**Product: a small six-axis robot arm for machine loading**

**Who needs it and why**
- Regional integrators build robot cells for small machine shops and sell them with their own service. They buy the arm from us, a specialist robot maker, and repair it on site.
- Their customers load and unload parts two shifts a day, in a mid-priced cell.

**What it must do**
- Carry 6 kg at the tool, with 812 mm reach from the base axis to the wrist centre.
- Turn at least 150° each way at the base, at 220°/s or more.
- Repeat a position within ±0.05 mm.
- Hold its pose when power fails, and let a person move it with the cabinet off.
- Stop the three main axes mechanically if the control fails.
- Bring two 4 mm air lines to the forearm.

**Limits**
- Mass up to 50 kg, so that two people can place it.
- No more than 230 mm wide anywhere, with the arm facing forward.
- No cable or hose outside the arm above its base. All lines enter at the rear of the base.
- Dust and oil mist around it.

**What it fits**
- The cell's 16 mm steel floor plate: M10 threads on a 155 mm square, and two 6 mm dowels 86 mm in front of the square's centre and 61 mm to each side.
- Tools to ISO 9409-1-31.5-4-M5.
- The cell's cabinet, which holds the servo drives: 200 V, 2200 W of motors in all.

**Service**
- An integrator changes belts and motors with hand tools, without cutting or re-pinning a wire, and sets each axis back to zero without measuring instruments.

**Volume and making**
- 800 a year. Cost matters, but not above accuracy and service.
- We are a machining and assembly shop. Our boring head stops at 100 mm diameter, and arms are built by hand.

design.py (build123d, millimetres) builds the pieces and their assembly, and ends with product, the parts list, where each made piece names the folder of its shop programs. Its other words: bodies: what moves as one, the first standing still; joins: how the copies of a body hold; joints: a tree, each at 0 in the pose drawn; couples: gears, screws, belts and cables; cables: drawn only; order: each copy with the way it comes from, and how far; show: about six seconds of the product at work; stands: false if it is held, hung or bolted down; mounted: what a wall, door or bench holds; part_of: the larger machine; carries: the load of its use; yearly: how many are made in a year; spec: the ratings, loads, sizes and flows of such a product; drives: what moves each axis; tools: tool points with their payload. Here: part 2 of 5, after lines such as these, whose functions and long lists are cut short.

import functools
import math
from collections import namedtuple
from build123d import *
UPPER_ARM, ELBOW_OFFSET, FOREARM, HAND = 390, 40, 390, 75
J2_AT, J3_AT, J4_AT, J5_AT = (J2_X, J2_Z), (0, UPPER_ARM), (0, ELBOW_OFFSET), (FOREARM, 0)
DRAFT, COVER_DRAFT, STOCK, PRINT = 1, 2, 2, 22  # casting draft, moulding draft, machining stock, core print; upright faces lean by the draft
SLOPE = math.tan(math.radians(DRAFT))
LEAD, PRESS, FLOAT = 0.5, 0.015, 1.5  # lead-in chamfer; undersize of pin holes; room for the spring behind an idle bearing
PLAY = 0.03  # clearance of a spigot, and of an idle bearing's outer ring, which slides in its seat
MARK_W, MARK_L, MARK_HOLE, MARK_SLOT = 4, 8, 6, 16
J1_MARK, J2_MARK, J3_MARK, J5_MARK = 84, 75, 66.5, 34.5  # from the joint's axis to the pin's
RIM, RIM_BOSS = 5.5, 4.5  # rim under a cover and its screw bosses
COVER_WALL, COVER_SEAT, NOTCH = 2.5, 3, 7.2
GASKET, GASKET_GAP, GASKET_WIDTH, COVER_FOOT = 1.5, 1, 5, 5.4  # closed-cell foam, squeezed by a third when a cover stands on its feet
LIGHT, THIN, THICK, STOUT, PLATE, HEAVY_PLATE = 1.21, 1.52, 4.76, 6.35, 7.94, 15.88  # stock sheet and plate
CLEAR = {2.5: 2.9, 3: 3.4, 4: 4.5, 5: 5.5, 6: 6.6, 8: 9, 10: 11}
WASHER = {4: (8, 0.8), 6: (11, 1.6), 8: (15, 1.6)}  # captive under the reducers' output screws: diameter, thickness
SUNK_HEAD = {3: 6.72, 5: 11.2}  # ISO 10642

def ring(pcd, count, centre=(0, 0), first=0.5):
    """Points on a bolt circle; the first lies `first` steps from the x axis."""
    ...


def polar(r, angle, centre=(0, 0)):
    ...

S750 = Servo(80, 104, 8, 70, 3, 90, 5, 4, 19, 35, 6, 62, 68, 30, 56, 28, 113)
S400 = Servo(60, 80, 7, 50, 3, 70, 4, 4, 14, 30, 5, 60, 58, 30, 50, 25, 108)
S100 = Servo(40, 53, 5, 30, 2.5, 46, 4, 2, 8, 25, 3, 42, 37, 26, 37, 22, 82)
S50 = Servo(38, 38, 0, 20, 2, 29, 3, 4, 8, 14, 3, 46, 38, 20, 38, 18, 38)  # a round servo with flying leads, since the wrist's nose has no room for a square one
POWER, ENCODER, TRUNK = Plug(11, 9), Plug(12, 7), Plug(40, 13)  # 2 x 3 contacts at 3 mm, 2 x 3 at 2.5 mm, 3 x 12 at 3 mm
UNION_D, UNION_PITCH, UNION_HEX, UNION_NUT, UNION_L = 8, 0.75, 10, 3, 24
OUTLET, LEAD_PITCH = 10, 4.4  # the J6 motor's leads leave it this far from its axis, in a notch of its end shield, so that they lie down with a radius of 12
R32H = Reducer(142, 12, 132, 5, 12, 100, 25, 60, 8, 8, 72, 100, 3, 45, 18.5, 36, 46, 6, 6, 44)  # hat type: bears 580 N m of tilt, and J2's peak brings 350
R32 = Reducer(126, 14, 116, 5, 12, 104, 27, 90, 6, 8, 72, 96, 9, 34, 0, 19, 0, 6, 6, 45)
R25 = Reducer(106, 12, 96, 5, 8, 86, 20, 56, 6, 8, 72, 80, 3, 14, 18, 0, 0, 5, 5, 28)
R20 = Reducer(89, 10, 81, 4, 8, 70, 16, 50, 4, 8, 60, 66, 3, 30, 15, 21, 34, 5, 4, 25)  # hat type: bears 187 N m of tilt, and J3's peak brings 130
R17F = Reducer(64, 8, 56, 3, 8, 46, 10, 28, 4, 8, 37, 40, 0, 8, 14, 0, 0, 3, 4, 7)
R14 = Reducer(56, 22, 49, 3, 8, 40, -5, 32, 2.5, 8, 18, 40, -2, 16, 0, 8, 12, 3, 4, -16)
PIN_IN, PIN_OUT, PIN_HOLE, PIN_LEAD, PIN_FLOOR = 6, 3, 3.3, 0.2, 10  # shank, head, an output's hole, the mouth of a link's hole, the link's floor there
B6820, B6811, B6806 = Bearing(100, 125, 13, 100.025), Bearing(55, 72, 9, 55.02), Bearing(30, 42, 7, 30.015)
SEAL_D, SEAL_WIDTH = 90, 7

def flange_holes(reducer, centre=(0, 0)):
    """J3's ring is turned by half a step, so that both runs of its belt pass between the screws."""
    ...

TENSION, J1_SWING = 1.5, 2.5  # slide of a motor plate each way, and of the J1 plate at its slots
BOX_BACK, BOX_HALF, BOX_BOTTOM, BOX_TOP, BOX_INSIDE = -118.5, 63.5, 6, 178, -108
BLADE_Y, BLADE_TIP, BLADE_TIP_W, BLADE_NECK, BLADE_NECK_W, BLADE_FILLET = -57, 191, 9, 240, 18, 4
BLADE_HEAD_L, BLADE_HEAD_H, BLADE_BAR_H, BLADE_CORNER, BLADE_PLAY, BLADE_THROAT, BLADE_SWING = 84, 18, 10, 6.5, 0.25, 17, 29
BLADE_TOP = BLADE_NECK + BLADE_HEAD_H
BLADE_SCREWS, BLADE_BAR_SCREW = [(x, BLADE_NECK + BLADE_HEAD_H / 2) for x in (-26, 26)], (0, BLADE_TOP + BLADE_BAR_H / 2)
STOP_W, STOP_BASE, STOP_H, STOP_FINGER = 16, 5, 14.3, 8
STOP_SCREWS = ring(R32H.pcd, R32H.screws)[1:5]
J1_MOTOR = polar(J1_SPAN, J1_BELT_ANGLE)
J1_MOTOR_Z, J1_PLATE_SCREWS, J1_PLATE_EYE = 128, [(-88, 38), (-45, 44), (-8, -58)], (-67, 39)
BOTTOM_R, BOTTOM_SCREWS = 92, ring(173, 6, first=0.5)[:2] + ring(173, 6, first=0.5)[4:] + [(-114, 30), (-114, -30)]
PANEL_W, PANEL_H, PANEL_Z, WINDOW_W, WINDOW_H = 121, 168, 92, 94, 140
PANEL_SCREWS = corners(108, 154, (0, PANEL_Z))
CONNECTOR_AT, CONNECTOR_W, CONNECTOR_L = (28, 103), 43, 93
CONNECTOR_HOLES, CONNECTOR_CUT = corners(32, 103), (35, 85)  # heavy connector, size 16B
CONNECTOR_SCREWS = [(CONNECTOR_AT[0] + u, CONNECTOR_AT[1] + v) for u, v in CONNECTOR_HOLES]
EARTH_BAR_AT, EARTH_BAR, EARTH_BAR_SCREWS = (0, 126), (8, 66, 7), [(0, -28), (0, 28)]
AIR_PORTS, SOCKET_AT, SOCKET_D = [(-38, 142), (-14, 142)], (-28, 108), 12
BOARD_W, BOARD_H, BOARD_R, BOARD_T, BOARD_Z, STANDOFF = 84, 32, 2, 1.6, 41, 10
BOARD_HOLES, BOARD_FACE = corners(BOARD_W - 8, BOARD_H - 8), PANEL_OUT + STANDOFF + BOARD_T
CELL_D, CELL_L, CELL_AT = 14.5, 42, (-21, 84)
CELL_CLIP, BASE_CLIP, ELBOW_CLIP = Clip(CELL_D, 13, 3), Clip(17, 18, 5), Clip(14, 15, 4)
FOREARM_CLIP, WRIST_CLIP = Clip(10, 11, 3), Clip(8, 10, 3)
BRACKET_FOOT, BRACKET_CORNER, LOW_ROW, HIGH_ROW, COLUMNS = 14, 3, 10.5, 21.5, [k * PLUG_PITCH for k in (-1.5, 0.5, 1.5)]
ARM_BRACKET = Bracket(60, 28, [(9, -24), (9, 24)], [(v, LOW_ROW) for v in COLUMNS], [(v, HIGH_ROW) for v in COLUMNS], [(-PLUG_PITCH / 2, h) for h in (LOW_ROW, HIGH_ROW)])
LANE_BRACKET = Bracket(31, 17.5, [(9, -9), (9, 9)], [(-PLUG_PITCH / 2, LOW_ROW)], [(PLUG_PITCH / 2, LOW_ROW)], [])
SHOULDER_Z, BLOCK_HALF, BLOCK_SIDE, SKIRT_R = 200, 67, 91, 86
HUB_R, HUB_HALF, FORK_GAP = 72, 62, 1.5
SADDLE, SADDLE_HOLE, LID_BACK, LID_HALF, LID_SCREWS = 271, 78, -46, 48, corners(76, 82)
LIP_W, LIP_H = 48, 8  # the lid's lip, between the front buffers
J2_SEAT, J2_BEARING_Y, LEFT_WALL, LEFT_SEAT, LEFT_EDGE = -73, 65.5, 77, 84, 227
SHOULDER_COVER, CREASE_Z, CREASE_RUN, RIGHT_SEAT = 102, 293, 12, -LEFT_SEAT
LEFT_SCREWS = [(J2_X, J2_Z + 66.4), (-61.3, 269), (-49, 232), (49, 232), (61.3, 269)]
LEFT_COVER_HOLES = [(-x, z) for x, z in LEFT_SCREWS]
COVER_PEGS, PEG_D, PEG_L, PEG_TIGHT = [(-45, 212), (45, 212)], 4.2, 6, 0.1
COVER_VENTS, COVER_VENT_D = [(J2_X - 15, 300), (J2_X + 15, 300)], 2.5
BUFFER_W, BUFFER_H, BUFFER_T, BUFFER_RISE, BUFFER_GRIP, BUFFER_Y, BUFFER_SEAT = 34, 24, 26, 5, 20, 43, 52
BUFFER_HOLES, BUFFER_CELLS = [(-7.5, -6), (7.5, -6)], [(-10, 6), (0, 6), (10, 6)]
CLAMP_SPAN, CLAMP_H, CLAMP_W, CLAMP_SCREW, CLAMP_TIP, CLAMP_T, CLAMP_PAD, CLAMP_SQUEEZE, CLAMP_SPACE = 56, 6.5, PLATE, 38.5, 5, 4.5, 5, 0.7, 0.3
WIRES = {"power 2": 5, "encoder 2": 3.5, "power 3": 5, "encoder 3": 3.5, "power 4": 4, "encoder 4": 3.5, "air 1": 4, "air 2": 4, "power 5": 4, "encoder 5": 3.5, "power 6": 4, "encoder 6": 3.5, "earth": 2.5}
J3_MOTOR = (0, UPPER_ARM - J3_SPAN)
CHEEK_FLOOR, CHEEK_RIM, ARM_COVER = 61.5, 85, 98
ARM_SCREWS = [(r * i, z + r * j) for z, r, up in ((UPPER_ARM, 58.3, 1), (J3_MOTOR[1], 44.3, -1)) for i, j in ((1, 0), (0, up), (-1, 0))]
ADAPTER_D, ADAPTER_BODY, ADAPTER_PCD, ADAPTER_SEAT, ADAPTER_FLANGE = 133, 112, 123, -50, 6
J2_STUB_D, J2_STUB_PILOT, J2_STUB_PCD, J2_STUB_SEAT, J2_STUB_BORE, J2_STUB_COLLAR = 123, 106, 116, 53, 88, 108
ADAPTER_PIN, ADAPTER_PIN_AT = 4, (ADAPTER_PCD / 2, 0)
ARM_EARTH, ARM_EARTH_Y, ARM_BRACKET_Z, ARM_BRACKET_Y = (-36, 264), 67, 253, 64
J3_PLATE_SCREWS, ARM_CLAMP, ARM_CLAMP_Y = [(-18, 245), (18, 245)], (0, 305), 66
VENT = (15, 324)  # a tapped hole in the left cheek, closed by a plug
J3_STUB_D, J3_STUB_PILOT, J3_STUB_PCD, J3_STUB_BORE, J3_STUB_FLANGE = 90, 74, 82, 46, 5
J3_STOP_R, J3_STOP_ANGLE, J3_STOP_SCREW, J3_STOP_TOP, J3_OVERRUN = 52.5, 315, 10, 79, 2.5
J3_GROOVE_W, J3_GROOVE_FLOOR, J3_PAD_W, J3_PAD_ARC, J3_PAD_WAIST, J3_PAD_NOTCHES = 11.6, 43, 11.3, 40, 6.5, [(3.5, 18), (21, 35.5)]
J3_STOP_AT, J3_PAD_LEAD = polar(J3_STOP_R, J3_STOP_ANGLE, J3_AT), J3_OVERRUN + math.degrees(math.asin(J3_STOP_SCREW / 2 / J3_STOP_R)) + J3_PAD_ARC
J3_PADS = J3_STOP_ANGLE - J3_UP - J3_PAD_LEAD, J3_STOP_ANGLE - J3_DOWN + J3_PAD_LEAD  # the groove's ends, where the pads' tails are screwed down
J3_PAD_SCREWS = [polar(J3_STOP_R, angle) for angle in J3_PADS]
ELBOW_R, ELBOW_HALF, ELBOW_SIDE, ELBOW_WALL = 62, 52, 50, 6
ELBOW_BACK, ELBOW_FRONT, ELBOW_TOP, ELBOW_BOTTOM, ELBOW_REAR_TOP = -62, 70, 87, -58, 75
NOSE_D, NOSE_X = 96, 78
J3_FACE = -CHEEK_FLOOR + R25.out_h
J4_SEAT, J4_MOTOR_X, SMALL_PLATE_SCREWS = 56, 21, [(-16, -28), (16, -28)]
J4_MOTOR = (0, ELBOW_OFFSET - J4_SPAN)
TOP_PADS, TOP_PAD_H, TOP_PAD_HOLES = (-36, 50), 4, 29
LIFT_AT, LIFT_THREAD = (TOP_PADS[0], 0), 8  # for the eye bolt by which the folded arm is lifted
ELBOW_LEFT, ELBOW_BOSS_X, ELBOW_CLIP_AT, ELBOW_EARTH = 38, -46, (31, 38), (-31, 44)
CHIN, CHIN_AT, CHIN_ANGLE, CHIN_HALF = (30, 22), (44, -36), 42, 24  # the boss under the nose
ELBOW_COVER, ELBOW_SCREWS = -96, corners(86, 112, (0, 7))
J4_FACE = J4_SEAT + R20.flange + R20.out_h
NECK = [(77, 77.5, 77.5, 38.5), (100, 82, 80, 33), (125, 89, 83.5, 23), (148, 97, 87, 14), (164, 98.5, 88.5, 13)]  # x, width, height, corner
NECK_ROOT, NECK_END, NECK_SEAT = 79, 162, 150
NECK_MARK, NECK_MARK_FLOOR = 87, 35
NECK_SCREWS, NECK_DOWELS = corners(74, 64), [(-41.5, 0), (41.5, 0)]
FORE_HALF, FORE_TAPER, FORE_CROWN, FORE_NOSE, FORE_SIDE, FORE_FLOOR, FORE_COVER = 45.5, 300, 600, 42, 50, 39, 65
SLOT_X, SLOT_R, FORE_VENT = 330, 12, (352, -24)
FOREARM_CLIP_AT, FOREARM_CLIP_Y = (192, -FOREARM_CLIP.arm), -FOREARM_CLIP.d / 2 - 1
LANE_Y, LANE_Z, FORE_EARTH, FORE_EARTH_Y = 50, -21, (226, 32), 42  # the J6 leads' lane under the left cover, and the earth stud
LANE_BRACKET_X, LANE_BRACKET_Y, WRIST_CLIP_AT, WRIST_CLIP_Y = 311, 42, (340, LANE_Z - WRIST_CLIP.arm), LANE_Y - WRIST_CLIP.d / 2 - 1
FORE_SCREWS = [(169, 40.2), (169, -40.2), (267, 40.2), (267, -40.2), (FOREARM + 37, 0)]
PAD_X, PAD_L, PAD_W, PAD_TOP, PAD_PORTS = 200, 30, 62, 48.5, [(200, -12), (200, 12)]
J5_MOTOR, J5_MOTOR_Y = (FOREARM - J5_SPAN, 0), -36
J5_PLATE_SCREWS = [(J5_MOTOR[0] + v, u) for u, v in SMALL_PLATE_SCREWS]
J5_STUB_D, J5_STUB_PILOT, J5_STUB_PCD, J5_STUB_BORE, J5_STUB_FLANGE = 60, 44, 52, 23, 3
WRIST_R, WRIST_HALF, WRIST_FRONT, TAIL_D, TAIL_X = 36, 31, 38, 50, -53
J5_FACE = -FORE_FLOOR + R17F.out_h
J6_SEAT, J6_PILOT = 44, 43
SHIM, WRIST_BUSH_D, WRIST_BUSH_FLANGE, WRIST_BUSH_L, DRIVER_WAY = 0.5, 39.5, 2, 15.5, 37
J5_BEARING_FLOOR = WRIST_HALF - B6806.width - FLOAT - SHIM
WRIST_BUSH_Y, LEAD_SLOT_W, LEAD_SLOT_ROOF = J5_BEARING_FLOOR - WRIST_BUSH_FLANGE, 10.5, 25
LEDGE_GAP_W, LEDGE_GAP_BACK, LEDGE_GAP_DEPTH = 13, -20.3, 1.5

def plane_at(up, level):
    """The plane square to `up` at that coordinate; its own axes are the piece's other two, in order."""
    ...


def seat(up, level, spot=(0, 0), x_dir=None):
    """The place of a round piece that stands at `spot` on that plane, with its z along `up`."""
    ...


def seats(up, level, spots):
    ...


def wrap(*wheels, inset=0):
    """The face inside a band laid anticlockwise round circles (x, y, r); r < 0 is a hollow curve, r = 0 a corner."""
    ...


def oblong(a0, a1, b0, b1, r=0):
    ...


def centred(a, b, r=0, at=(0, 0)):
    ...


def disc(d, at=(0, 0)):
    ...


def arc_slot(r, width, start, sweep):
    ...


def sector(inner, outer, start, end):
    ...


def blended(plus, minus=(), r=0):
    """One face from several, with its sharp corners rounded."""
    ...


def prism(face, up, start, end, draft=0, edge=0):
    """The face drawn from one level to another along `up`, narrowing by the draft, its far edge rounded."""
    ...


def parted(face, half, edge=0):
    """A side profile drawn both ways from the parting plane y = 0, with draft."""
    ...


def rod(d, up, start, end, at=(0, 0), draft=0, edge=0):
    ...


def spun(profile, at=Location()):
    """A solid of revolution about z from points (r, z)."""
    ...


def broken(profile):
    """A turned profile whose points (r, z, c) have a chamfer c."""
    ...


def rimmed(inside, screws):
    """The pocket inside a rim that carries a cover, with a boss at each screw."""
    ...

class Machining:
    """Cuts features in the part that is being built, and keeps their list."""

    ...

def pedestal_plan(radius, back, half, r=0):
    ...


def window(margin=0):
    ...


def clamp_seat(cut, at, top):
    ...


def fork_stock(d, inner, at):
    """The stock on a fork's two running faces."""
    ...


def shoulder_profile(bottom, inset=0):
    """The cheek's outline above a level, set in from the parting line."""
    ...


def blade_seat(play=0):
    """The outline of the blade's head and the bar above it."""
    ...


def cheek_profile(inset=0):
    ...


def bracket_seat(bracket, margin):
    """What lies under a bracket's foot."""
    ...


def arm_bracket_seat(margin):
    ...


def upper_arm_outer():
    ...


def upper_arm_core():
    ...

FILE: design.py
@functools.cache
def make_upper_arm():
    inner, rim = ELBOW_HALF + FORK_GAP, CHEEK_RIM + STOCK
    with BuildPart() as part:
        cut = Machining(part)
        add(upper_arm_outer())
        add(upper_arm_core(), mode=Mode.SUBTRACT)
        for sign, up in ((-1, "-Y"), (1, "+Y")):
            cut.face_off("hub", up, sign * (HUB_HALF + STOCK), sign * HUB_HALF, disc(2 * HUB_R + 2))
            cut.face_off("cover rim", up, sign * rim, sign * CHEEK_RIM, cheek_profile())
            cut.tap("cover", up, sign * CHEEK_RIM, sign * (CHEEK_RIM - 7.5), 3, ARM_SCREWS)
        cut.bore("adapter recess", "-Y", -HUB_HALF, ADAPTER_SEAT, ADAPTER_D + 1, fit=False)
        cut.bore("adapter pilot", "-Y", ADAPTER_SEAT, -34, ADAPTER_BODY, through=True)
        cut.tap("adapter", "-Y", ADAPTER_SEAT, ADAPTER_SEAT + 11, 5, ring(ADAPTER_PCD, 12))
        cut.ream("adapter dowel", "-Y", ADAPTER_SEAT, ADAPTER_SEAT + PIN_HOLE, ADAPTER_PIN + PRESS, [ADAPTER_PIN_AT])
        cut.bore("J3 reducer seat", "-Y", -CHEEK_FLOOR - 2 * STOCK, -CHEEK_FLOOR, R25.d, J3_AT, lead=0)
        cut.bore("J3 output way", "-Y", -CHEEK_FLOOR, STOCK - inner, R25.out_d + 2, J3_AT, through=True, fit=False)
        cut.tap("J3 reducer", "-Y", -CHEEK_FLOOR, -inner, R25.screw, flange_holes(R25, J3_AT), through=True)
        cut.zero_hole("-Y", -HUB_HALF, MARK_HOLE - HUB_HALF, (0, J2_MARK))
        cut.zero_hole("-Y", -inner - 10, -inner, (0, UPPER_ARM + J3_MARK), through=True)
        cut.pocket("motor plate seat", "-Y", -CHEEK_FLOOR - 2 * STOCK, -CHEEK_FLOOR, Pos(*J3_MOTOR) * j3_plate_outline(TENSION))
        cut.pocket("motor window", "-Y", -CHEEK_FLOOR - 2 * STOCK, -45, centred(S400.frame + 3, S400.frame + 2 + 2 * TENSION, 7, J3_MOTOR), through=True)
        cut.tap("motor plate", "-Y", -CHEEK_FLOOR, 10 - CHEEK_FLOOR, 5, J3_PLATE_SCREWS)
        cut.pocket("gate flat", "+Y", HUB_R / 2, -1, oblong(-22, 22, -HUB_R - 20, 0.6 - HUB_R, 8.5))
        cut.bore("stub recess", "+Y", HUB_HALF, J2_STUB_SEAT, J2_STUB_D + 1, fit=False)
        cut.bore("stub pilot", "+Y", J2_STUB_SEAT, 40, J2_STUB_PILOT, through=True)
        cut.tap("J2 stub", "+Y", J2_STUB_SEAT, J2_STUB_SEAT - 8.5, 4, ring(J2_STUB_PCD, 6))
        cut.tap("vent", "+Y", CHEEK_FLOOR + STOCK, inner, 5, [VENT], through=True)
        cut.bore("J3 stub face", "+Y", J3_STOP_TOP + STOCK, CHEEK_FLOOR, J3_STUB_D + 0.5, J3_AT, fit=False)
        cut.bore("J3 stub pilot", "+Y", CHEEK_FLOOR, inner - STOCK, J3_STUB_PILOT, J3_AT, through=True)
        for sign, up in ((-1, "-Y"), (1, "+Y")):
            cut.back_face("running face", up, sign * inner, 2 * ELBOW_R + 2, J3_AT, J3_STUB_PILOT)
        cut.spot_face("stop boss", "+Y", J3_STOP_TOP + STOCK, J3_STOP_TOP, 22, [J3_STOP_AT])
        cut.tap("J3 stop", "+Y", J3_STOP_TOP, inner, J3_STOP_SCREW, [J3_STOP_AT], through=True)
        cut.spot_face("earth boss", "+Y", ARM_EARTH_Y + STOCK, ARM_EARTH_Y, 14, [ARM_EARTH])
        cut.tap("earth", "+Y", ARM_EARTH_Y, ARM_EARTH_Y - 9, 5, [ARM_EARTH])
        cut.tap("J3 stub", "+Y", CHEEK_FLOOR, inner, 4, ring(J3_STUB_PCD, 6, J3_AT), through=True)
        clamp_seat(cut, ARM_CLAMP, ARM_CLAMP_Y)
        cut.pocket("bracket seat", "+Y", ARM_BRACKET_Y + STOCK, ARM_BRACKET_Y, arm_bracket_seat(2))
        cut.tap("bracket", "+Y", ARM_BRACKET_Y, ARM_BRACKET_Y - 6, 3, [(v, ARM_BRACKET_Z - u) for u, v in ARM_BRACKET.screws])
    return cut.finished()


def elbow_profile(back):
    return wrap((back, ELBOW_BOTTOM, 0), (12, ELBOW_BOTTOM + 16, 14), (ELBOW_FRONT - 12, -4, 12), (ELBOW_FRONT - 10, ELBOW_TOP - 10, 10),
                (-36, ELBOW_TOP - 20, 20), (ELBOW_BACK - 2, ELBOW_REAR_TOP + 14, -14), (back, ELBOW_REAR_TOP, 0))


@functools.cache
def elbow_outer():
    with BuildPart() as body:
        add(parted(elbow_profile(ELBOW_BACK - 20), ELBOW_SIDE, 7))
        add(parted(oblong(ELBOW_BACK - 3.5, 100, -100, 120), 60), mode=Mode.INTERSECT)
        add(parted(disc(2 * ELBOW_R - 1), ELBOW_HALF + STOCK))
        add(spun([(0, 0), (NOSE_D / 2 - 2, 0), (NOSE_D / 2 + 1, 3), (NOSE_D / 2, 27), (NOSE_D / 2 - 2, 29), (0, 31)], seat("+X", NOSE_X + STOCK - 29, J4_AT)))
        add(prism(wrap((0, J3_MARK, 5), (0, J3_MARK - 9, 8)), "-Y", 2 - ELBOW_SIDE, 0.2 - ELBOW_HALF, DRAFT))  # for J3's zero pin
        add(parted(Pos(*CHIN_AT) * Rot(0, 0, CHIN_ANGLE) * centred(*CHIN, 4), CHIN_HALF, 3))
        add([parted(centred(16, 2 * TOP_PAD_H + 6, 2, (x, ELBOW_TOP)), TOP_PAD_HOLES + 8, 1.5) for x in TOP_PADS])
    return body.part


@functools.cache
def elbow_core():
    side, wall = ELBOW_HALF + STOCK, J4_SEAT - 8
    with BuildPart() as core:
        room = wrap((-46, ELBOW_BOTTOM + 11, 4), (14, ELBOW_BOTTOM + 17, 10), (wall - 10, -22, 10), (wall - 4, ELBOW_TOP - 11, 4), (-36, ELBOW_TOP - 21, 14))
        add([prism(room, "+Y", 0, ELBOW_SIDE - ELBOW_WALL, edge=3), prism(room, "-Y", 0, ELBOW_WALL - ELBOW_SIDE, edge=3)])
        low, high = ELBOW_BOTTOM + 11.2, ELBOW_REAR_TOP - 11
        opening = wrap((30, low, 4), (39, low + 11, 4), (39, high - 13, 4), (30, high, 4), (-30, high, 4), (-39, high - 13, 4), (-39, low + 11, 4), (-30, low, 4))
        add(prism(opening, "-X", -44, ELBOW_BACK - 5))
        # The two hubs run on into the rear opening: they back the J3 pilot and the stop groove all round
        add([rod(R25.out_d + 14, "+Y", -side, J3_FACE + 10, edge=4), rod(2 * ELBOW_R + 2, "-Y", side, ELBOW_LEFT, edge=3)], mode=Mode.SUBTRACT)
        add([rod(12, "+X", J4_MOTOR_X + THICK - STOCK, wall + 2, (u, J4_MOTOR[1] + v)) for u, v in SMALL_PLATE_SCREWS], mode=Mode.SUBTRACT)
        add([prism(wrap((*at, 6.5), (1.5 * at[0], at[1], 8)), "+X", ELBOW_BOSS_X - STOCK, ELBOW_BOSS_X + 15, edge=3) for at in (ELBOW_CLIP_AT, ELBOW_EARTH)], mode=Mode.SUBTRACT)
        add(rod(18, "-Z", ELBOW_TOP, ELBOW_TOP - 18, LIFT_AT, edge=3), mode=Mode.SUBTRACT)
        add(rod(14, "+Y", -side, J3_FACE + 2, (0, J3_MARK), edge=2), mode=Mode.SUBTRACT)
        add(parted(oblong(ELBOW_BACK - 4 - PRINT, ELBOW_BACK, ELBOW_BOTTOM + 3, ELBOW_REAR_TOP - 3), 46) - elbow_outer())
        add(spun([(0, wall - 2), (R20.cover_d / 2 - STOCK, wall - 2), (R20.cover_d / 2 - STOCK, J4_SEAT + STOCK), (R20.d / 2 - STOCK, J4_SEAT + STOCK), (R20.d / 2 - STOCK, NOSE_X + PRINT), (0, NOSE_X + PRINT + 4)], seat("+X", 0, J4_AT)))
        add([rod(B6811.d - 9, "+Y", ELBOW_LEFT - 3, side), rod(B6811.d - 9, "+Y", side, side + PRINT, draft=3)])
        add([rod(R25.out_d - 5, "+Y", -side, J3_FACE - STOCK, draft=3), rod(R25.out_d - 5, "-Y", -side, -side - PRINT, draft=3), rod(30, "+Y", J3_FACE - 4, J3_FACE + 12)])
    return core.part


@functools.cache
def make_elbow():
    side, wall = ELBOW_HALF + STOCK, J4_SEAT - 8
    plate_screws = [(u, J4_MOTOR[1] + v) for u, v in SMALL_PLATE_SCREWS]
    with BuildPart() as part:
        cut = Machining(part)
        add(elbow_outer())
        add(elbow_core(), mode=Mode.SUBTRACT)
        cut.face_off("right side", "-Y", -side, -ELBOW_HALF, disc(2 * ELBOW_R))
        cut.bore("J3 output pilot", "-Y", -ELBOW_HALF, J3_FACE, R25.out_d)
        cut.drill("J3 output screws", "-Y", J3_FACE, J3_FACE + 10, CLEAR[6], ring(R25.out_pcd, R25.out_screws))
        cut.dowel("-Y", J3_FACE, R25)
        cut.zero_hole("-Y", -ELBOW_HALF, MARK_HOLE - ELBOW_HALF, (0, J3_MARK))
        cut.face_off("left side", "+Y", side, ELBOW_HALF, disc(2 * ELBOW_R))
        cut.bore("idle bearing seat", "+Y", ELBOW_HALF, ELBOW_HALF - 1 - B6811.width - FLOAT, B6811.d + PLAY)
        cut.bore("driver way", "+Y", ELBOW_HALF - 1 - B6811.width - FLOAT, ELBOW_LEFT, B6811.d - 4, through=True, fit=False)
        cut.pocket("stop groove", "+Y", ELBOW_HALF, J3_GROOVE_FLOOR, Rot(0, 0, J3_PADS[0]) * arc_slot(J3_STOP_R, J3_GROOVE_W, 0, J3_PADS[1] - J3_PADS[0]))
        cut.tap("stop pads", "+Y", J3_GROOVE_FLOOR, ELBOW_LEFT, 3, J3_PAD_SCREWS, through=True)
        cut.spot_face("J3 output screw heads", "+Y", J3_FACE + 10, J3_FACE + 8, WASHER[R25.out_screw][0] + 0.5, ring(R25.out_pcd, R25.out_screws))
        cut.face_off("nose", "+X", NOSE_X + 5, NOSE_X, disc(NOSE_D + 4, J4_AT))
        cut.bore("lip seal", "+X", NOSE_X, NOSE_X - SEAL_WIDTH, SEAL_D, J4_AT)
        cut.bore("J4 reducer seat", "+X", NOSE_X - SEAL_WIDTH, J4_SEAT, R20.d, J4_AT, lead=0)
        cut.bore("J4 reducer pilot", "+X", J4_SEAT, wall, R20.cover_d, J4_AT, through=True)
        cut.tap("J4 reducer", "+X", J4_SEAT, wall, R20.screw, ring(R20.pcd, R20.screws, J4_AT), through=True)
        cut.face_off("cover face", "-X", ELBOW_BACK - 4, ELBOW_BACK, oblong(-ELBOW_HALF, ELBOW_HALF, ELBOW_BOTTOM - 1, ELBOW_REAR_TOP + 2))
        cut.tap("cover", "-X", ELBOW_BACK, ELBOW_BACK + 7.5, 3, ELBOW_SCREWS)
        cut.spot_face("motor plate bosses", "-X", J4_MOTOR_X, J4_MOTOR_X + THICK, 14, plate_screws)
        cut.tap("motor plate", "-X", J4_MOTOR_X + THICK, J4_MOTOR_X + THICK + 8.5, 4, plate_screws)
        cut.spot_face("clip and earth bosses", "-X", ELBOW_BOSS_X - 2 * STOCK, ELBOW_BOSS_X, 15, [ELBOW_CLIP_AT, ELBOW_EARTH])
        cut.tap("clip", "-X", ELBOW_BOSS_X, ELBOW_BOSS_X + 9, ELBOW_CLIP.screw, [ELBOW_CLIP_AT])
        cut.tap("earth", "-X", ELBOW_BOSS_X, ELBOW_BOSS_X + 9, 5, [ELBOW_EARTH])
        cut.face_off("bracket pads", "+Z", ELBOW_TOP + TOP_PAD_H + 5, ELBOW_TOP + TOP_PAD_H, oblong(TOP_PADS[0] - 9, TOP_PADS[1] + 9, -TOP_PAD_HOLES - 9, TOP_PAD_HOLES + 9))
        cut.tap("user brackets", "+Z", ELBOW_TOP + TOP_PAD_H, ELBOW_TOP - 2, 4, [(x, k * TOP_PAD_HOLES) for x in TOP_PADS for k in (-1, 1)])
        cut.tap("lifting eye", "+Z", ELBOW_TOP + TOP_PAD_H, ELBOW_TOP + TOP_PAD_H - 14, LIFT_THREAD, [LIFT_AT])
        cut.mark("+Z", ELBOW_TOP + TOP_PAD_H, ELBOW_TOP, (TOP_PADS[1] - MARK_SLOT / 2, 0), (TOP_PADS[1] + MARK_SLOT / 2, 0))
    return cut.finished()


def along_x(rows):
    return Solid.make_loft([(plane_at("+X", x) * centred(w, h, r)).outer_wire() for x, w, h, r in rows])


@functools.cache
def neck_outer():
    with BuildPart() as body:
        add(along_x(NECK))
        scallops = [wrap((u, v, 6.5), (1.7 * u, 1.7 * v, 27)) for u, v in NECK_SCREWS]
        add([prism(scallop, "+X", NECK[0][0], NECK_SEAT - 1.6, DRAFT) for scallop in scallops], mode=Mode.SUBTRACT)
    return body.part


@functools.cache
def neck_core():
    with BuildPart() as core:
        add(along_x([(J4_FACE + 10, 62, 62, 30.5), (125, 70, 67, 31), (NECK[-1][0], 72, 70, 32)]))
        add(prism(centred(72, 70, 32), "+X", NECK[-1][0], NECK[-1][0] + PRINT, 3))
        add(rod(R20.bore - 1, "-X", J4_FACE + 12, NECK_ROOT - PRINT, draft=DRAFT))
    return core.part


@functools.cache
def make_neck():
    with BuildPart() as part:
        cut = Machining(part)
        add(neck_outer())
        add(neck_core(), mode=Mode.SUBTRACT)
        cut.face_off("forearm face", "+X", NECK[-1][0], NECK_END, centred(100, 90))
        cut.drill("forearm screws", "+X", NECK_END, NECK_SEAT - STOCK, CLEAR[5], NECK_SCREWS)
        cut.ream("dowels", "+X", NECK_END, NECK_END - 7, 5 - PRESS, NECK_DOWELS)
        cut.spot_face("J4 output screw heads", "+X", J4_FACE + 10, J4_FACE + 8, WASHER[R20.out_screw][0] + 0.5, ring(R20.out_pcd, R20.out_screws))
        cut.face_off("root", "-X", NECK[0][0], NECK_ROOT, disc(80))
        cut.bore("J4 output pilot", "-X", NECK_ROOT, J4_FACE, R20.out_d)
        cut.bore("cable way", "-X", J4_FACE, J4_FACE + 10, R20.bore + 3, through=True, fit=False)
        cut.drill("J4 output screws", "-X", J4_FACE, J4_FACE + 10, CLEAR[4], ring(R20.out_pcd, R20.out_screws))
        cut.dowel("-X", J4_FACE, R20)
        cut.mark("+Z", NECK[2][2] / 2, NECK_MARK_FLOOR, (NECK_MARK, 0), (NECK_MARK + MARK_SLOT, 0))
        cut.spot_face("forearm screw heads", "-X", NECK_SEAT - 2, NECK_SEAT, 10, NECK_SCREWS)
    return cut.finished()


def forearm_profile(back, inset=0):
    drop, half = FORE_CROWN - FORE_HALF, FORE_HALF - inset
    return wrap((back, -half, 0), (FORE_TAPER, drop, FORE_CROWN), (*J5_AT, FORE_NOSE), (FORE_TAPER, -drop, FORE_CROWN), (back, half, 0), inset=inset)


def lane_bracket_seat(margin):
    return Pos(LANE_BRACKET_X, LANE_Z) * Rot(0, 0, 180) * bracket_seat(LANE_BRACKET, margin)


@functools.cache
def forearm_outer():
    with BuildPart() as body:
        add(parted(forearm_profile(NECK_END - 3), FORE_SIDE + STOCK))
        add(parted(centred(PAD_L, 14, 2, (PAD_X, PAD_TOP + STOCK - 7)), PAD_W / 2, 1.5))
    return body.part


@functools.cache
def forearm_core():
    inner, side, bulkhead = WRIST_HALF + FORK_GAP, FORE_SIDE + STOCK, NECK_END + 15
    with BuildPart() as core:
        add(prism(oblong(bulkhead, SLOT_X - 6, -36, 36, 6), "-Y", FORE_FLOOR + 3, 0.5 - inner, edge=4))
        gap = parted(oblong(SLOT_X, FOREARM + FORE_NOSE + PRINT, -FORE_HALF - PRINT, FORE_HALF + PRINT), inner)
        add(gap.fillet(SLOT_R, [e for e in gap.edges() if e.center().X < SLOT_X + 2 and abs(e.center().Y) > inner - 0.1]).cut(*fork_stock(2 * WRIST_R, inner, J5_AT)))
        inside = forearm_profile(bulkhead, FORE_SIDE * SLOPE + RIM)
        cavity = rimmed(inside, FORE_SCREWS[2:])
        for sign, up, bore in ((1, "+Y", J5_STUB_PILOT), (-1, "-Y", R17F.out_d + 2)):
            add([prism(cavity, up, sign * side, sign * (FORE_FLOOR + STOCK), edge=2.5), prism(inside, up, sign * side, sign * (side + PRINT), 3)])
            add(rod(bore - 2 * STOCK, up, sign * (inner - STOCK - 1), sign * (FORE_FLOOR + 4), J5_AT))
        add(prism(centred(S100.frame + 1, S100.frame - 1, 8, J5_MOTOR), "-Y", -25, -FORE_FLOOR - 4))
        add(spun([(0, NECK_END - PRINT - 4), (29, NECK_END - PRINT), (29, bulkhead + 5), (0, bulkhead + 5)], seat("+X", 0)))
        rib = wrap((*FOREARM_CLIP_AT, 4.5), (FOREARM_CLIP_AT[0], -38, 3.5))
        add(prism(rib, "+Y", -inner, FOREARM_CLIP_Y + STOCK, DRAFT), mode=Mode.SUBTRACT)
        add([rod(11, "+Y", -inner, J5_MOTOR_Y + 11, at, edge=2) for at in J5_PLATE_SCREWS], mode=Mode.SUBTRACT)
        for (x, z), top in ((FORE_EARTH, FORE_EARTH_Y), (WRIST_CLIP_AT, WRIST_CLIP_Y)):
            add(prism(wrap((x, z, 5.5), (x, math.copysign(FORE_HALF - 5, z), 5)), "-Y", top + STOCK, FORE_FLOOR if x > SLOT_X else top - 16), mode=Mode.SUBTRACT)
        shelf = oblong(LANE_BRACKET_X - BRACKET_FOOT, SLOT_X - 2, -FORE_HALF, LANE_Z + LANE_BRACKET.width / 2, 4)
        add([prism(shelf, "-Y", FORE_FLOOR + STOCK, inner), prism(lane_bracket_seat(-1), "+Y", FORE_FLOOR, LANE_BRACKET_Y + STOCK, 3)], mode=Mode.SUBTRACT)
    return core.part


@functools.cache
def make_forearm():
    inner, side = WRIST_HALF + FORK_GAP, FORE_SIDE + STOCK
    with BuildPart() as part:
        cut = Machining(part)
        add(forearm_outer())
        add(forearm_core(), mode=Mode.SUBTRACT)
        for sign, up in ((-1, "-Y"), (1, "+Y")):
            cut.face_off("cover rim", up, sign * side, sign * FORE_SIDE, forearm_profile(NECK_END - 4))
            cut.tap("cover", up, sign * FORE_SIDE, sign * (FORE_SIDE - 7.5), 3, FORE_SCREWS)
        cut.bore("J5 reducer seat", "-Y", -FORE_SIDE, -FORE_FLOOR, R17F.d, J5_AT)
        cut.bore("J5 output way", "-Y", -FORE_FLOOR, STOCK - inner, R17F.out_d + 2, J5_AT, through=True, fit=False)
        cut.tap("J5 reducer", "-Y", -FORE_FLOOR, -inner, R17F.screw, ring(R17F.pcd, R17F.screws, J5_AT), through=True)
        cut.pocket("motor plate seat", "-Y", -FORE_FLOOR - STOCK, J5_MOTOR_Y, Pos(*J5_MOTOR) * Rot(0, 0, -90) * small_plate_outline(TENSION))
        cut.pocket("motor window", "-Y", J5_MOTOR_Y, J5_MOTOR_Y + 11, centred(S100.frame + 2 + 2 * TENSION, S100.frame + 2, 5, J5_MOTOR), through=True)
        cut.tap("motor plate", "-Y", J5_MOTOR_Y, J5_MOTOR_Y + 11, 4, J5_PLATE_SCREWS, through=True)
        cut.bore("J5 stub face", "+Y", FORE_FLOOR + 2 * STOCK, FORE_FLOOR, J5_STUB_D + 2, J5_AT, fit=False)
        cut.bore("J5 stub pilot", "+Y", FORE_FLOOR, inner - STOCK, J5_STUB_PILOT, J5_AT, through=True)
        for sign, up in ((-1, "-Y"), (1, "+Y")):
            cut.back_face("running face", up, sign * inner, 2 * WRIST_R + 1, J5_AT, J5_STUB_PILOT)
        cut.tap("vent", "+Y", FORE_FLOOR + STOCK, inner, 4, [FORE_VENT], through=True)
        cut.tap("J5 stub", "+Y", FORE_FLOOR, inner, 3, ring(J5_STUB_PCD, 4, J5_AT), through=True)
        cut.spot_face("clip rib", "+Y", FOREARM_CLIP_Y + STOCK, FOREARM_CLIP_Y, 15, [FOREARM_CLIP_AT])
        cut.tap("forearm clip", "+Y", FOREARM_CLIP_Y, FOREARM_CLIP_Y - 7.5, 3, [FOREARM_CLIP_AT])
        for at, top, size in ((FORE_EARTH, FORE_EARTH_Y, 5), (WRIST_CLIP_AT, WRIST_CLIP_Y, WRIST_CLIP.screw)):
            cut.spot_face("boss", "+Y", top + STOCK, top, 12, [at])
            cut.tap("boss", "+Y", top, top - size - 4, size, [at])
        cut.pocket("bracket seat", "+Y", LANE_BRACKET_Y + STOCK, LANE_BRACKET_Y, lane_bracket_seat(2))
        cut.tap("bracket", "+Y", LANE_BRACKET_Y, LANE_BRACKET_Y - 6, 3, [(LANE_BRACKET_X - u, LANE_Z + v) for u, v in LANE_BRACKET.screws])
        cut.face_off("neck face", "-X", NECK_END - 4, NECK_END, centred(2 * side, 2 * FORE_HALF + 2))
        cut.tap("neck", "-X", NECK_END, NECK_END + 10, 5, NECK_SCREWS)
        cut.ream("dowels", "-X", NECK_END, NECK_END + 6, 5 + PRESS, NECK_DOWELS)
        cut.face_off("port pad", "+Z", PAD_TOP + STOCK, PAD_TOP, centred(PAD_L + 2, PAD_W + 2, 0, (PAD_X, 0)))
        cut.tap("air ports", "+Z", PAD_TOP, 36, 5, PAD_PORTS, through=True)
        cut.mark("+Z", FORE_NOSE, J5_MARK - MARK_W / 2, (FOREARM, 2 - inner), (FOREARM, -inner - 3))
    return cut.finished()


@functools.cache
def wrist_outer():
    with BuildPart() as body:
        add(parted(disc(2 * WRIST_R), WRIST_HALF + STOCK))
        add(spun([(0, 10), (R14.d / 2 + 0.5, 10), (R14.d / 2, WRIST_FRONT + STOCK), (0, WRIST_FRONT + 4)], seat("+X", 0)))
        tail = spun([(0, TAIL_X - 1.5), (TAIL_D / 2, TAIL_X), (TAIL_D / 2 + 1, -10), (0, -10)])
        add(seat("+X", 0) * tail.fillet(6, tail.edges().filter_by(GeomType.CIRCLE).sort_by(Axis.Z)[0:1]))
    return body.part

@functools.cache
def wrist_core():
    side = WRIST_HALF + STOCK
    with BuildPart() as core:
        add(spun([(0, -45), (16, -45), (18, -43), (18, WRIST_FRONT + PRINT), (0, WRIST_FRONT + PRINT + 3)], seat("+X", 0)))
        add([rod(32, "+Y", 0, side), rod(32, "+Y", side, side + PRINT, draft=3)])
    return core.part


@functools.cache
def make_wrist():
    side = WRIST_HALF + STOCK
    with BuildPart() as part:
        cut = Machining(part)
        add(wrist_outer())
        add(wrist_core(), mode=Mode.SUBTRACT)
        cut.face_off("right side", "-Y", -side, -WRIST_HALF, disc(2 * WRIST_R + 2))
        cut.bore("J5 output pilot", "-Y", -WRIST_HALF, J5_FACE, R17F.out_d)
        cut.drill("J5 output screws", "-Y", J5_FACE, J5_FACE + 5, CLEAR[4], ring(R17F.out_pcd, R17F.out_screws))
        cut.dowel("-Y", J5_FACE, R17F)
        cut.face_off("nose", "+X", WRIST_FRONT + 4, WRIST_FRONT, disc(R14.d + 2))
        cut.spot_face("motor room", "+X", WRIST_FRONT, -47.5, S50.frame + 2, [(0, 0)])
        cut.bore("adapter pilot", "+X", WRIST_FRONT, WRIST_FRONT - 2.5, J6_PILOT)
        # The motor's leads lie in this slot while it slides in, and afterwards the bush's key.
        cut.pocket("lead slot", "+X", WRIST_FRONT, DRIVER_WAY / 2 - 2, oblong(LEAD_SLOT_ROOF - 12, LEAD_SLOT_ROOF, -LEAD_SLOT_W / 2, LEAD_SLOT_W / 2, 3.3))
        cut.tap("J6 reducer", "+X", WRIST_FRONT, WRIST_FRONT - 9, R14.screw, ring(R14.pcd, R14.screws))
        cut.face_off("left side", "+Y", side, WRIST_HALF, disc(2 * WRIST_R + 2))
        cut.bore("idle bearing seat", "+Y", WRIST_HALF, J5_BEARING_FLOOR, B6806.d + PLAY)
        cut.spot_face("driver way", "+Y", WRIST_HALF, 0, DRIVER_WAY, [(0, 0)])
        cut.bore("bush recess", "+Y", J5_BEARING_FLOOR, WRIST_BUSH_Y, WRIST_BUSH_D, fit=False)
        # The bush's ledge is cut away where it lies over the crown of the motor room: at the front by the lead slot, at the rear by this gap.
        cut.pocket("ledge gap", "+Y", J5_BEARING_FLOOR, WRIST_BUSH_Y - LEDGE_GAP_DEPTH, oblong(LEDGE_GAP_BACK, LEDGE_GAP_BACK + 8, -LEDGE_GAP_W / 2, LEDGE_GAP_W / 2, 3.3))
        for up, sign in (("+Z", 1), ("-Z", -1)):
            cut.tap("plug", up, sign * WRIST_R, sign * (WRIST_R - 7), 4, [(0, 0)])
        cut.mark("+Z", WRIST_R, J5_MARK - MARK_W / 2, (0, -WRIST_HALF - 2), (0, MARK_L - WRIST_HALF - 2))
        cut.spot_face("J5 output screw heads", "+Y", 0, J5_FACE + 4, WASHER[R17F.out_screw][0] + 0.5, ring(R17F.out_pcd, R17F.out_screws))
    return cut.finished()


def j3_plate_outline(play=0):
    """About the motor's axis; `play` widens it for the pocket in which it slides."""
    g = play / 3
    return wrap((22, -21 - play, 9 + g), (28, -8, 9 + g), (28, 43 + play, 9 + g), (-28, 43 + play, 9 + g), (-28, -8, 9 + g), (-22, -21 - play, 9 + g))


def small_plate_outline(play=0):
    return oblong(-25 - play / 3, 25 + play / 3, -36.5 - play, 22 + play, 5 + play / 3)


# ================================================================ moulded covers and their gaskets
# A cover stands on z = 0. Its screws sit in notches that are open to the rim, since a closed well would leave too thin a wall
ARM_NOTCHES, FORE_NOTCHES = [(1, 0), (0, 1), (-1, 0), (1, 0), (0, -1), (-1, 0)], [(0, 1), (0, -1), (0, 1), (0, -1), (1, 0)]
LEFT_NOTCHES, ELBOW_NOTCHES = [(0, 1), (-1, 0), (0, -1), (0, -1), (1, 0)], [(math.copysign(0.7, y), math.copysign(0.7, z)) for y, z in ELBOW_SCREWS]


def notch_outline(spot, outward, width):
    return wrap((*spot, width / 2), (spot[0] + 12 * outward[0], spot[1] + 12 * outward[1], width / 2))


def notch(spot, outward, width, start, end, draft):
    return prism(notch_outline(spot, outward, width), "+Z", start, end, draft)


def notches(screws, outwards, height):
    """What the cavity's steel takes from a cover at its screws."""
    flare = 2 * (height + 1 - COVER_SEAT) * SLOPE
    return [notch(spot, out, NOTCH + flare, height + 1, COVER_SEAT, DRAFT) for spot, out in zip(screws, outwards)]


def notch_walls(screws, outwards, height):
    """What the core leaves standing behind the notches."""
    flare = 2 * (height + 2) * SLOPE
    return [notch(spot, out, NOTCH + 2 * COVER_WALL - 1 + flare, height + 1, -1, DRAFT) for spot, out in zip(screws, outwards)]


def screw_pins(screws):
    return [rod(CLEAR[3], "+Z", 0, COVER_SEAT, spot) for spot in screws]


def cover_feet(screws):
    """The screws draw these onto the casting, which sets the gasket's squeeze."""
    return [Pos(*spot, -GASKET_GAP) * make_tube(CLEAR[3], COVER_FOOT, GASKET_GAP) for spot in screws]


def shell(outer, room, screws):
    with BuildPart() as cover:
        add(outer)
        add(room, mode=Mode.SUBTRACT)
        add(cover_feet(screws))
        add(screw_pins(screws), mode=Mode.SUBTRACT)
    return cover.part


def dished(profile, height, edge, screws, outwards):
    """Outer body and room of a flat cover; profile(inset) is its outline."""
    outer = prism(profile(0), "+Z", 0, height, COVER_DRAFT, edge).cut(*notches(screws, outwards, height))
    room = prism(profile(COVER_WALL), "+Z", 0, height - COVER_WALL, COVER_DRAFT, edge - COVER_WALL).cut(*notch_walls(screws, outwards, height))
    return outer, room


def arm_cover_profile(inset=0):
    return cheek_profile(CHEEK_RIM * SLOPE + inset)


@functools.cache
def arm_cover_bodies():
    return dished(arm_cover_profile, ARM_COVER - CHEEK_RIM - GASKET_GAP, 5, ARM_SCREWS, ARM_NOTCHES)


@functools.cache
def make_arm_cover():
    return shell(*arm_cover_bodies(), ARM_SCREWS)


def forearm_cover_profile(inset=0):
    return blended([forearm_profile(NECK_END + 1 + inset, FORE_SIDE * SLOPE + inset)], r=max(8.5 - inset, 1))


@functools.cache
def forearm_cover_bodies():
    return dished(forearm_cover_profile, FORE_COVER - FORE_SIDE - GASKET_GAP, 7, FORE_SCREWS, FORE_NOTCHES)


@functools.cache
def make_forearm_cover():
    return shell(*forearm_cover_bodies(), FORE_SCREWS)


def stepped(outline, low, high, edge, shift=0):
    """A shoulder cover's body: low below the crease, high above it, with a smooth ramp between."""
    z, rise = CREASE_Z + shift, high - low
    above = wrap((150, low, 0), (z - 3, low + 8, 8), (z + CREASE_RUN + 3, high - 8, -8), (500, high, 0), (500, high + 20, 0), (150, high + 20, 0))
    body = prism(outline, "+Z", 0, high + 1, COVER_DRAFT) - prism(above, "+X", -100, 150)
    sides = [f for f in body.faces() if abs(f.normal_at().Z) < 0.1]
    rim = [e for f in sides for e in f.edges() if e.center().Z > low - 0.01 and sum(e in g.edges() for g in sides) == 1]
    return body.fillet(edge, rim)


def left_cover_profile(inset=0):
    return blended([shoulder_profile(LEFT_EDGE + 0.5 + inset, LEFT_SEAT * SLOPE + inset)], r=max(6 - inset, 1))


@functools.cache
def left_cover_bodies():
    low, high = [top - LEFT_SEAT - GASKET_GAP for top in (BLOCK_SIDE, SHOULDER_COVER)]
    outer = stepped(left_cover_profile(), low, high, 4).cut(*notches(LEFT_SCREWS, LEFT_NOTCHES, high))
    room = stepped(left_cover_profile(COVER_WALL), low - COVER_WALL, high - COVER_WALL, 1.5, 1.2).cut(*notch_walls(LEFT_SCREWS, LEFT_NOTCHES, high))
    return outer.mirror(Plane.YZ), room.mirror(Plane.YZ)


@functools.cache
def make_left_cover():
    return shell(*left_cover_bodies(), LEFT_COVER_HOLES)


def right_cover_profile(inset=0):
    return blended([shoulder_profile(SHOULDER_Z + 0.5 + inset, inset - RIGHT_SEAT * SLOPE)], r=6 - inset)


# The right cover hides only the closed J2 reducer and J1's stop blade, so it has no gasket. Its screw sits in a well that stands on the reducer's lid.
WELL_FOOT = RIGHT_SEAT - J2_SEAT + R32.flange + R32.cover


@functools.cache
def right_cover_bodies():
    low, high = [top + RIGHT_SEAT for top in (BLOCK_SIDE, SHOULDER_COVER)]
    outer = stepped(right_cover_profile(), low, high, 5) - rod(8.6, "-Z", high + 1, WELL_FOOT + COVER_WALL, J2_AT, COVER_DRAFT)
    room = stepped(right_cover_profile(COVER_WALL), low - COVER_WALL, high - COVER_WALL, 5 - COVER_WALL, 1.2) - rod(13, "-Z", high, WELL_FOOT, J2_AT, COVER_DRAFT)
    vents = [rod(COVER_VENT_D + 0.4, "+Z", 0, high, spot, DRAFT) & outer for spot in COVER_VENTS]
    return outer, room.fuse(rod(CLEAR[4], "+Z", 0, WELL_FOOT + COVER_WALL, J2_AT), *vents)


def cover_pegs():
    """They are pressed into the shoulder, and hold the cover's lower end."""
    r, root = (PEG_D + PEG_TIGHT) / 2, BLOCK_SIDE + RIGHT_SEAT - 1
    return [spun(broken([(0, -PEG_L), (r - 0.03, -PEG_L, LEAD), (r, 0), (r + 0.1, root), (0, root)]), Pos(*spot)) for spot in COVER_PEGS]


@functools.cache
def make_right_cover():
    outer, room = right_cover_bodies()
    with BuildPart() as cover:
        add(outer)
        add(room, mode=Mode.SUBTRACT)
        add(cover_pegs())
    return cover.part


def elbow_cover_profile(inset=0):
    return oblong(inset + 0.5 - ELBOW_SIDE, ELBOW_SIDE - 0.5 - inset, ELBOW_BOTTOM + 0.5 + inset, ELBOW_REAR_TOP - 1 - inset, 8 - inset)


@functools.cache
def elbow_cover_bodies():
    height = ELBOW_BACK - GASKET_GAP - ELBOW_COVER

    def hood(wall):
        slant = wrap((ELBOW_REAR_TOP + 5, 9 - wall * 1.15, 0), (ELBOW_REAR_TOP + 5, height + 5, 0), (17, height + 5 - wall * 1.15, 0))
        body = prism(elbow_cover_profile(wall), "+Z", 0, height - wall, COVER_DRAFT) - prism(slant, "+X", -60, 60)
        return body.fillet(5 - wall, [e for e in body.edges() if e.bounding_box().min.Z > 5])

    return hood(0).cut(*notches(ELBOW_SCREWS, ELBOW_NOTCHES, height)), hood(COVER_WALL).cut(*notch_walls(ELBOW_SCREWS, ELBOW_NOTCHES, height))


@functools.cache
def make_elbow_cover():
    return shell(*elbow_cover_bodies(), ELBOW_SCREWS)


def flat_piece(outline, thickness, holes=(), openings=()):
    """A piece of sheet on z = 0; holes are (diameter, spots)."""
    with BuildPart() as sheet:
        with BuildSketch():
            add(outline)
            for d, spots in holes:
                with Locations(*spots):
                    Circle(d / 2, mode=Mode.SUBTRACT)
            if openings:
                add(list(openings), mode=Mode.SUBTRACT)
        extrude(amount=thickness)
    return sheet.part


def gasket(profile, screws, outwards):
    """It passes behind each screw, so that no screw hole leads into the arm."""
    feet = [notch_outline(spot, out, COVER_FOOT + 0.4) for spot, out in zip(screws, outwards)]
    return flat_piece(blended([profile(0.3)], feet), GASKET, openings=[blended([profile(GASKET_WIDTH)], [disc(COVER_FOOT + 6.6, spot) for spot in screws])])


def make_arm_gasket():
    return gasket(arm_cover_profile, ARM_SCREWS, ARM_NOTCHES)


def make_forearm_gasket():
    return gasket(forearm_cover_profile, FORE_SCREWS, FORE_NOTCHES)


def make_left_gasket():
    return gasket(left_cover_profile, LEFT_SCREWS, LEFT_NOTCHES)


def make_elbow_gasket():
    return gasket(elbow_cover_profile, ELBOW_SCREWS, ELBOW_NOTCHES)


def make_panel_gasket():
    return flat_piece(window(GASKET_WIDTH - 0.4), GASKET, openings=[window(0.6)])


def buffer_pins():
    """Its screw holes, and the cells that let it give."""
    cells = [prism(centred(6, 7, 2.5, spot), "+Z", 0, BUFFER_T - 4, DRAFT) for spot in BUFFER_CELLS]
    return [*[rod(CLEAR[5] + 1, "+Z", 0, BUFFER_GRIP, spot, DRAFT) for spot in BUFFER_HOLES], *cells]


def buffer_outer():
    ends = [Pos(0, 0, z) * centred(BUFFER_W - 2 * z * SLOPE, BUFFER_H + rise - z * SLOPE, 3, (0, (rise + z * SLOPE) / 2)) for z, rise in ((0, BUFFER_RISE), (BUFFER_T, 0))]
    block = Solid.make_loft([end.outer_wire() for end in ends], ruled=True)
    return block.fillet(2, block.faces().sort_by(Axis.Z)[-1].edges()).cut(*[rod(9.4, "-Z", BUFFER_T + 1, BUFFER_GRIP, spot, COVER_DRAFT) for spot in BUFFER_HOLES])


@functools.cache
def make_buffer():
    """A polyurethane block that the upper arm meets past the end of its range."""
    with BuildPart() as buffer:
        add(buffer_outer())
        add(buffer_pins(), mode=Mode.SUBTRACT)
    return buffer.part


def make_wrist_bush():
    """It grips the J6 leads on the wrist's side of J5. It is slit, so that it goes on behind their sockets, and a key stops it from turning."""
    flange, top, key = WRIST_BUSH_FLANGE, WRIST_BUSH_L, LEAD_SLOT_W / 2 - 0.2
    with BuildPart() as bush:
        add(prism(blended([disc(WRIST_BUSH_D), oblong(0, WRIST_BUSH_D / 2 + 2, -key, key, 1)]), "+Z", 0, flange, DRAFT))
        add(spun([(0, flange), (7.5, flange), (6.5, flange + 1), (6, top), (0, top)]))
        add(prism(wrap((0, LEAD_PITCH / 2, 1.85), (0, -LEAD_PITCH / 2, 1.6)), "-Z", top, 0, DRAFT / 2), mode=Mode.SUBTRACT)
        add(prism(oblong(-WRIST_BUSH_D, 0, -0.75, 0.75), "-Z", top, 0, DRAFT / 2), mode=Mode.SUBTRACT)
    return bush.part


def clamp_lane(name):
    """The leads lie side by side in a clamp; this is how far one lies from the middle."""
    widths = [d + CLAMP_SPACE for d in WIRES.values()]
    k = list(WIRES).index(name)
    return sum(widths[:k]) + (widths[k] - sum(widths)) / 2


@functools.cache
def make_clamp_pad():
    """As moulded, before the leads press it; z = 0 is its back."""
    with BuildPart() as pad:
        add(prism(centred(CLAMP_SPAN - 1, CLAMP_W, 0.5), "+Z", 0, CLAMP_PAD, COVER_DRAFT))
        for name, d in WIRES.items():
            groove = 1.4 * d
            add(rod(groove, "+Y", -CLAMP_W, CLAMP_W, (clamp_lane(name), CLAMP_H - d + CLAMP_SQUEEZE + groove / 2)), mode=Mode.SUBTRACT)
    return pad.part


# ================================================================ sheet pieces
EARTH_BAR_TAPS = [(EARTH_BAR_AT[0] + u, EARTH_BAR_AT[1] + v) for u, v in EARTH_BAR_SCREWS]
PANEL_TAPS = {4: CONNECTOR_SCREWS + EARTH_BAR_TAPS, 5: AIR_PORTS, 3: [(CELL_AT[0], CELL_AT[1] - CELL_CLIP.arm)]}
STANDOFF_AT, STANDOFF_D = [(u, BOARD_Z + v) for u, v in BOARD_HOLES], 4.2


def make_rear_panel():
    """In the pedestal's y and z; z = 0 is its outer face."""
    holes = [(CLEAR[4], PANEL_SCREWS), (SOCKET_D + 0.2, [SOCKET_AT]), (STANDOFF_D, STANDOFF_AT), *PANEL_TAPS.items()]
    return flat_piece(centred(PANEL_W, PANEL_H, 5, (0, PANEL_Z)), STOUT, holes, [centred(*CONNECTOR_CUT, 2, CONNECTOR_AT)])


def make_bottom_plate():
    """Like the saddle lid, it is bedded in liquid gasket on a machined seat."""
    return flat_piece(pedestal_plan(BOTTOM_R, BOX_BACK + 0.5, BOX_HALF - 1, 9), THIN, [(CLEAR[3], BOTTOM_SCREWS)])


LIP_BEND = BLOCK_HALF + 1.5 - THIN


def lid_outline(tongue):
    return blended([oblong(LID_BACK, -LID_BACK, -LID_HALF, LID_HALF, 8), oblong(0, tongue, -LIP_W / 2, LIP_W / 2)])


def make_saddle_lid():
    with BuildPart() as lid:
        add(flat_piece(lid_outline(LIP_BEND), THIN, [(CLEAR[3], LID_SCREWS)]))
        inside, outside = LIP_BEND + THIN, LIP_BEND + 2 * THIN
        lip = wrap((outside, -LIP_H, 0), (LIP_BEND, -THIN, 2 * THIN), (LIP_BEND - 1, THIN, 0), (LIP_BEND - 1, 0, 0), (LIP_BEND, -THIN, -THIN), (inside, -LIP_H, 0))
        add(prism(lip, "+Y", -LIP_W / 2, LIP_W / 2))
    return lid.part


def motor_holes(servo, centre=(0, 0)):
    return ring(servo.pcd, 4, centre)[:: 4 // servo.screws]


def plate_holes(servo, centre=(0, 0)):
    """A motor stands a quarter turn from its plate."""
    return ring(servo.pcd, 4, centre)[:: -4 // servo.screws]


def slot(spot, angle, size, reach=TENSION):
    """It lets the motor slide to tension its belt."""
    return wrap((*polar(-reach, angle, spot), CLEAR[size] / 2), (*polar(reach, angle, spot), CLEAR[size] / 2))


def motor_plate(outline, thickness, servo, centre, openings):
    return flat_piece(outline, thickness, [(servo.pilot + 0.2, [centre]), (servo.screw, plate_holes(servo, centre))], openings)


def make_j1_plate():
    (ax, ay), (bx, by), (cx, cy) = J1_PLATE_SCREWS
    outline = wrap((cx, cy, 9), (-7, -30, -10), (-22, 27, 5), (bx, by, 10), (ax, ay, 10), (-96, 22, 5), (-96, -46, 5), (-45, -61.5, -10))
    slots = [slot((x, y), math.degrees(math.atan2(y - cy, x - cx)) + 90, 5, J1_SWING) for x, y in J1_PLATE_SCREWS[:2]]
    return motor_plate(outline, STOUT, S750, J1_MOTOR, [*slots, disc(CLEAR[5], (cx, cy)), disc(6, J1_PLATE_EYE)])


def make_j3_plate():
    return motor_plate(j3_plate_outline(), THICK, S400, (0, 0), [slot((x, z - J3_MOTOR[1]), 90, 5) for x, z in J3_PLATE_SCREWS])


@functools.cache
def make_small_plate():
    return motor_plate(small_plate_outline(), THICK, S100, (0, 0), [slot(spot, 90, 4) for spot in SMALL_PLATE_SCREWS])


def stop_block_blank():
    first, last = [math.degrees(math.atan2(y, x)) for x, y in (STOP_SCREWS[0], STOP_SCREWS[-1])]
    return flat_piece(arc_slot(R32H.pcd / 2, STOP_W, first, last - first), HEAVY_PLATE)


def make_stop_block():
    """z = 0 on the J1 reducer's flange."""
    with BuildPart() as part:
        cut = Machining(part)
        add(stop_block_blank())
        cut.face_off("top", "+Z", HEAVY_PLATE, STOP_H, oblong(-56, 56, 37, 76))
        for side in (-1, 1):
            cut.pocket("wing", "+Z", STOP_H, STOP_BASE, centred(62, 58, 8.5, (side * (31 + STOP_FINGER / 2), 56)))
        cut.drill("screws", "+Z", STOP_BASE, 0, CLEAR[5], STOP_SCREWS)
        cut.countersink("screws", "+Z", STOP_BASE, SUNK_HEAD[5], STOP_SCREWS)
    return cut.finished()


def make_stop_blade():
    """In the shoulder's x and z. Its taper makes it yield along its whole length."""
    side = [(BLADE_TIP_W / 2, BLADE_TIP), (BLADE_TIP_W / 2, SHOULDER_Z), (BLADE_NECK_W / 2, BLADE_NECK)]
    with BuildSketch() as outline:
        Polygon(*side, *[(-x, z) for x, z in side[::-1]], align=None)
        add(blade_seat())
        split(bisect_by=Plane.XZ.offset(-BLADE_TOP))
        fillet([v for v in outline.vertices() if math.isclose(v.Y, BLADE_NECK) and abs(v.X) < BLADE_THROAT], BLADE_FILLET)
        fillet(outline.vertices().group_by(Axis.Y)[0], 1)
        fillet(outline.vertices().group_by(Axis.Y)[-1], BLADE_CORNER - 1)
    return flat_piece(outline.face(), HEAVY_PLATE, [(CLEAR[6], BLADE_SCREWS)])


def make_blade_bar():
    return flat_piece(blended([blade_seat()], [oblong(-BLADE_HEAD_L, BLADE_HEAD_L, BLADE_TIP, BLADE_TOP)]), HEAVY_PLATE, [(CLEAR[4], [BLADE_BAR_SCREW])])


@functools.cache
def make_stop_pad():
    """About J3, with its tail on the x axis. The tail bears on the groove's end, and the back on its outer wall; the waists swell into the notches."""
    inner, outer = J3_STOP_R - J3_PAD_W / 2, J3_STOP_R + J3_PAD_W / 2
    gaps = [sector(inner - 2, outer - J3_PAD_WAIST, *ends) for ends in J3_PAD_NOTCHES]
    outline = blended([arc_slot(J3_STOP_R, J3_PAD_W, 0, J3_PAD_ARC + 5)], [*gaps, sector(inner - 2, outer + 2, J3_PAD_ARC, 2 * J3_PAD_ARC)], 0.8)
    return flat_piece(outline, PLATE, [(CLEAR[3], [(J3_STOP_R, 0)])])


def clamp_blank():
    half, leg, end = CLAMP_SPAN / 2, CLAMP_SPAN / 2 + CLAMP_T, CLAMP_SCREW + CLAMP_TIP
    return flat_piece(blended([oblong(-end, end, 0, CLAMP_T), oblong(-leg, leg, 0, CLAMP_H + CLAMP_T, 3)], [oblong(-half, half, -1, CLAMP_H)], 0.5), CLAMP_W)


@functools.cache
def make_clamp():
    """A bridge that presses its pad on the harness; its feet lie on y = 0."""
    with BuildPart() as clamp:
        add(clamp_blank())
        with Locations(*seats("+Y", CLAMP_T, [(side * CLAMP_SCREW, CLAMP_W / 2) for side in (-1, 1)])):
            Hole(CLEAR[3] / 2)
    return clamp.part


def bracket_openings(bracket):
    """In its upright, by (across, height)."""
    windows = [centred(plug.width + 0.2, plug.thickness + 0.2, 0.3, spot) for plug, spots in ((POWER, bracket.power), (ENCODER, bracket.encoder)) for spot in spots]
    return [*windows, *[disc(UNION_D + 0.2, spot) for spot in bracket.air]]


def make_bracket(bracket):
    """Its foot lies on z = 0 and points along x, to the side that the plugs come from."""
    t, half = LIGHT, bracket.width / 2
    section = wrap((BRACKET_FOOT, 0, 0), (BRACKET_FOOT, t, 0), (2 * t, 2 * t, -t), (t, bracket.height, 0), (0, bracket.height, 0), (2 * t, 2 * t, 2 * t))
    with BuildPart() as angle:
        add(prism(section, "+Y", -half, half))
        fillet(angle.edges().filter_by(Axis.X).group_by(Axis.Z)[-1] + angle.edges().filter_by(Axis.Z).group_by(Axis.X)[-1], BRACKET_CORNER)
        add([prism(opening, "+X", 0, t) for opening in bracket_openings(bracket)], mode=Mode.SUBTRACT)
        with Locations(*[(u, v, t) for u, v in bracket.screws]):
            Hole(CLEAR[3] / 2, t)
    return angle.part


def make_arm_bracket():
    return make_bracket(ARM_BRACKET)


def make_forearm_bracket():
    return make_bracket(LANE_BRACKET)


def make_board():
    return flat_piece(centred(BOARD_W, BOARD_H, BOARD_R), BOARD_T, [(3.2, BOARD_HOLES)])
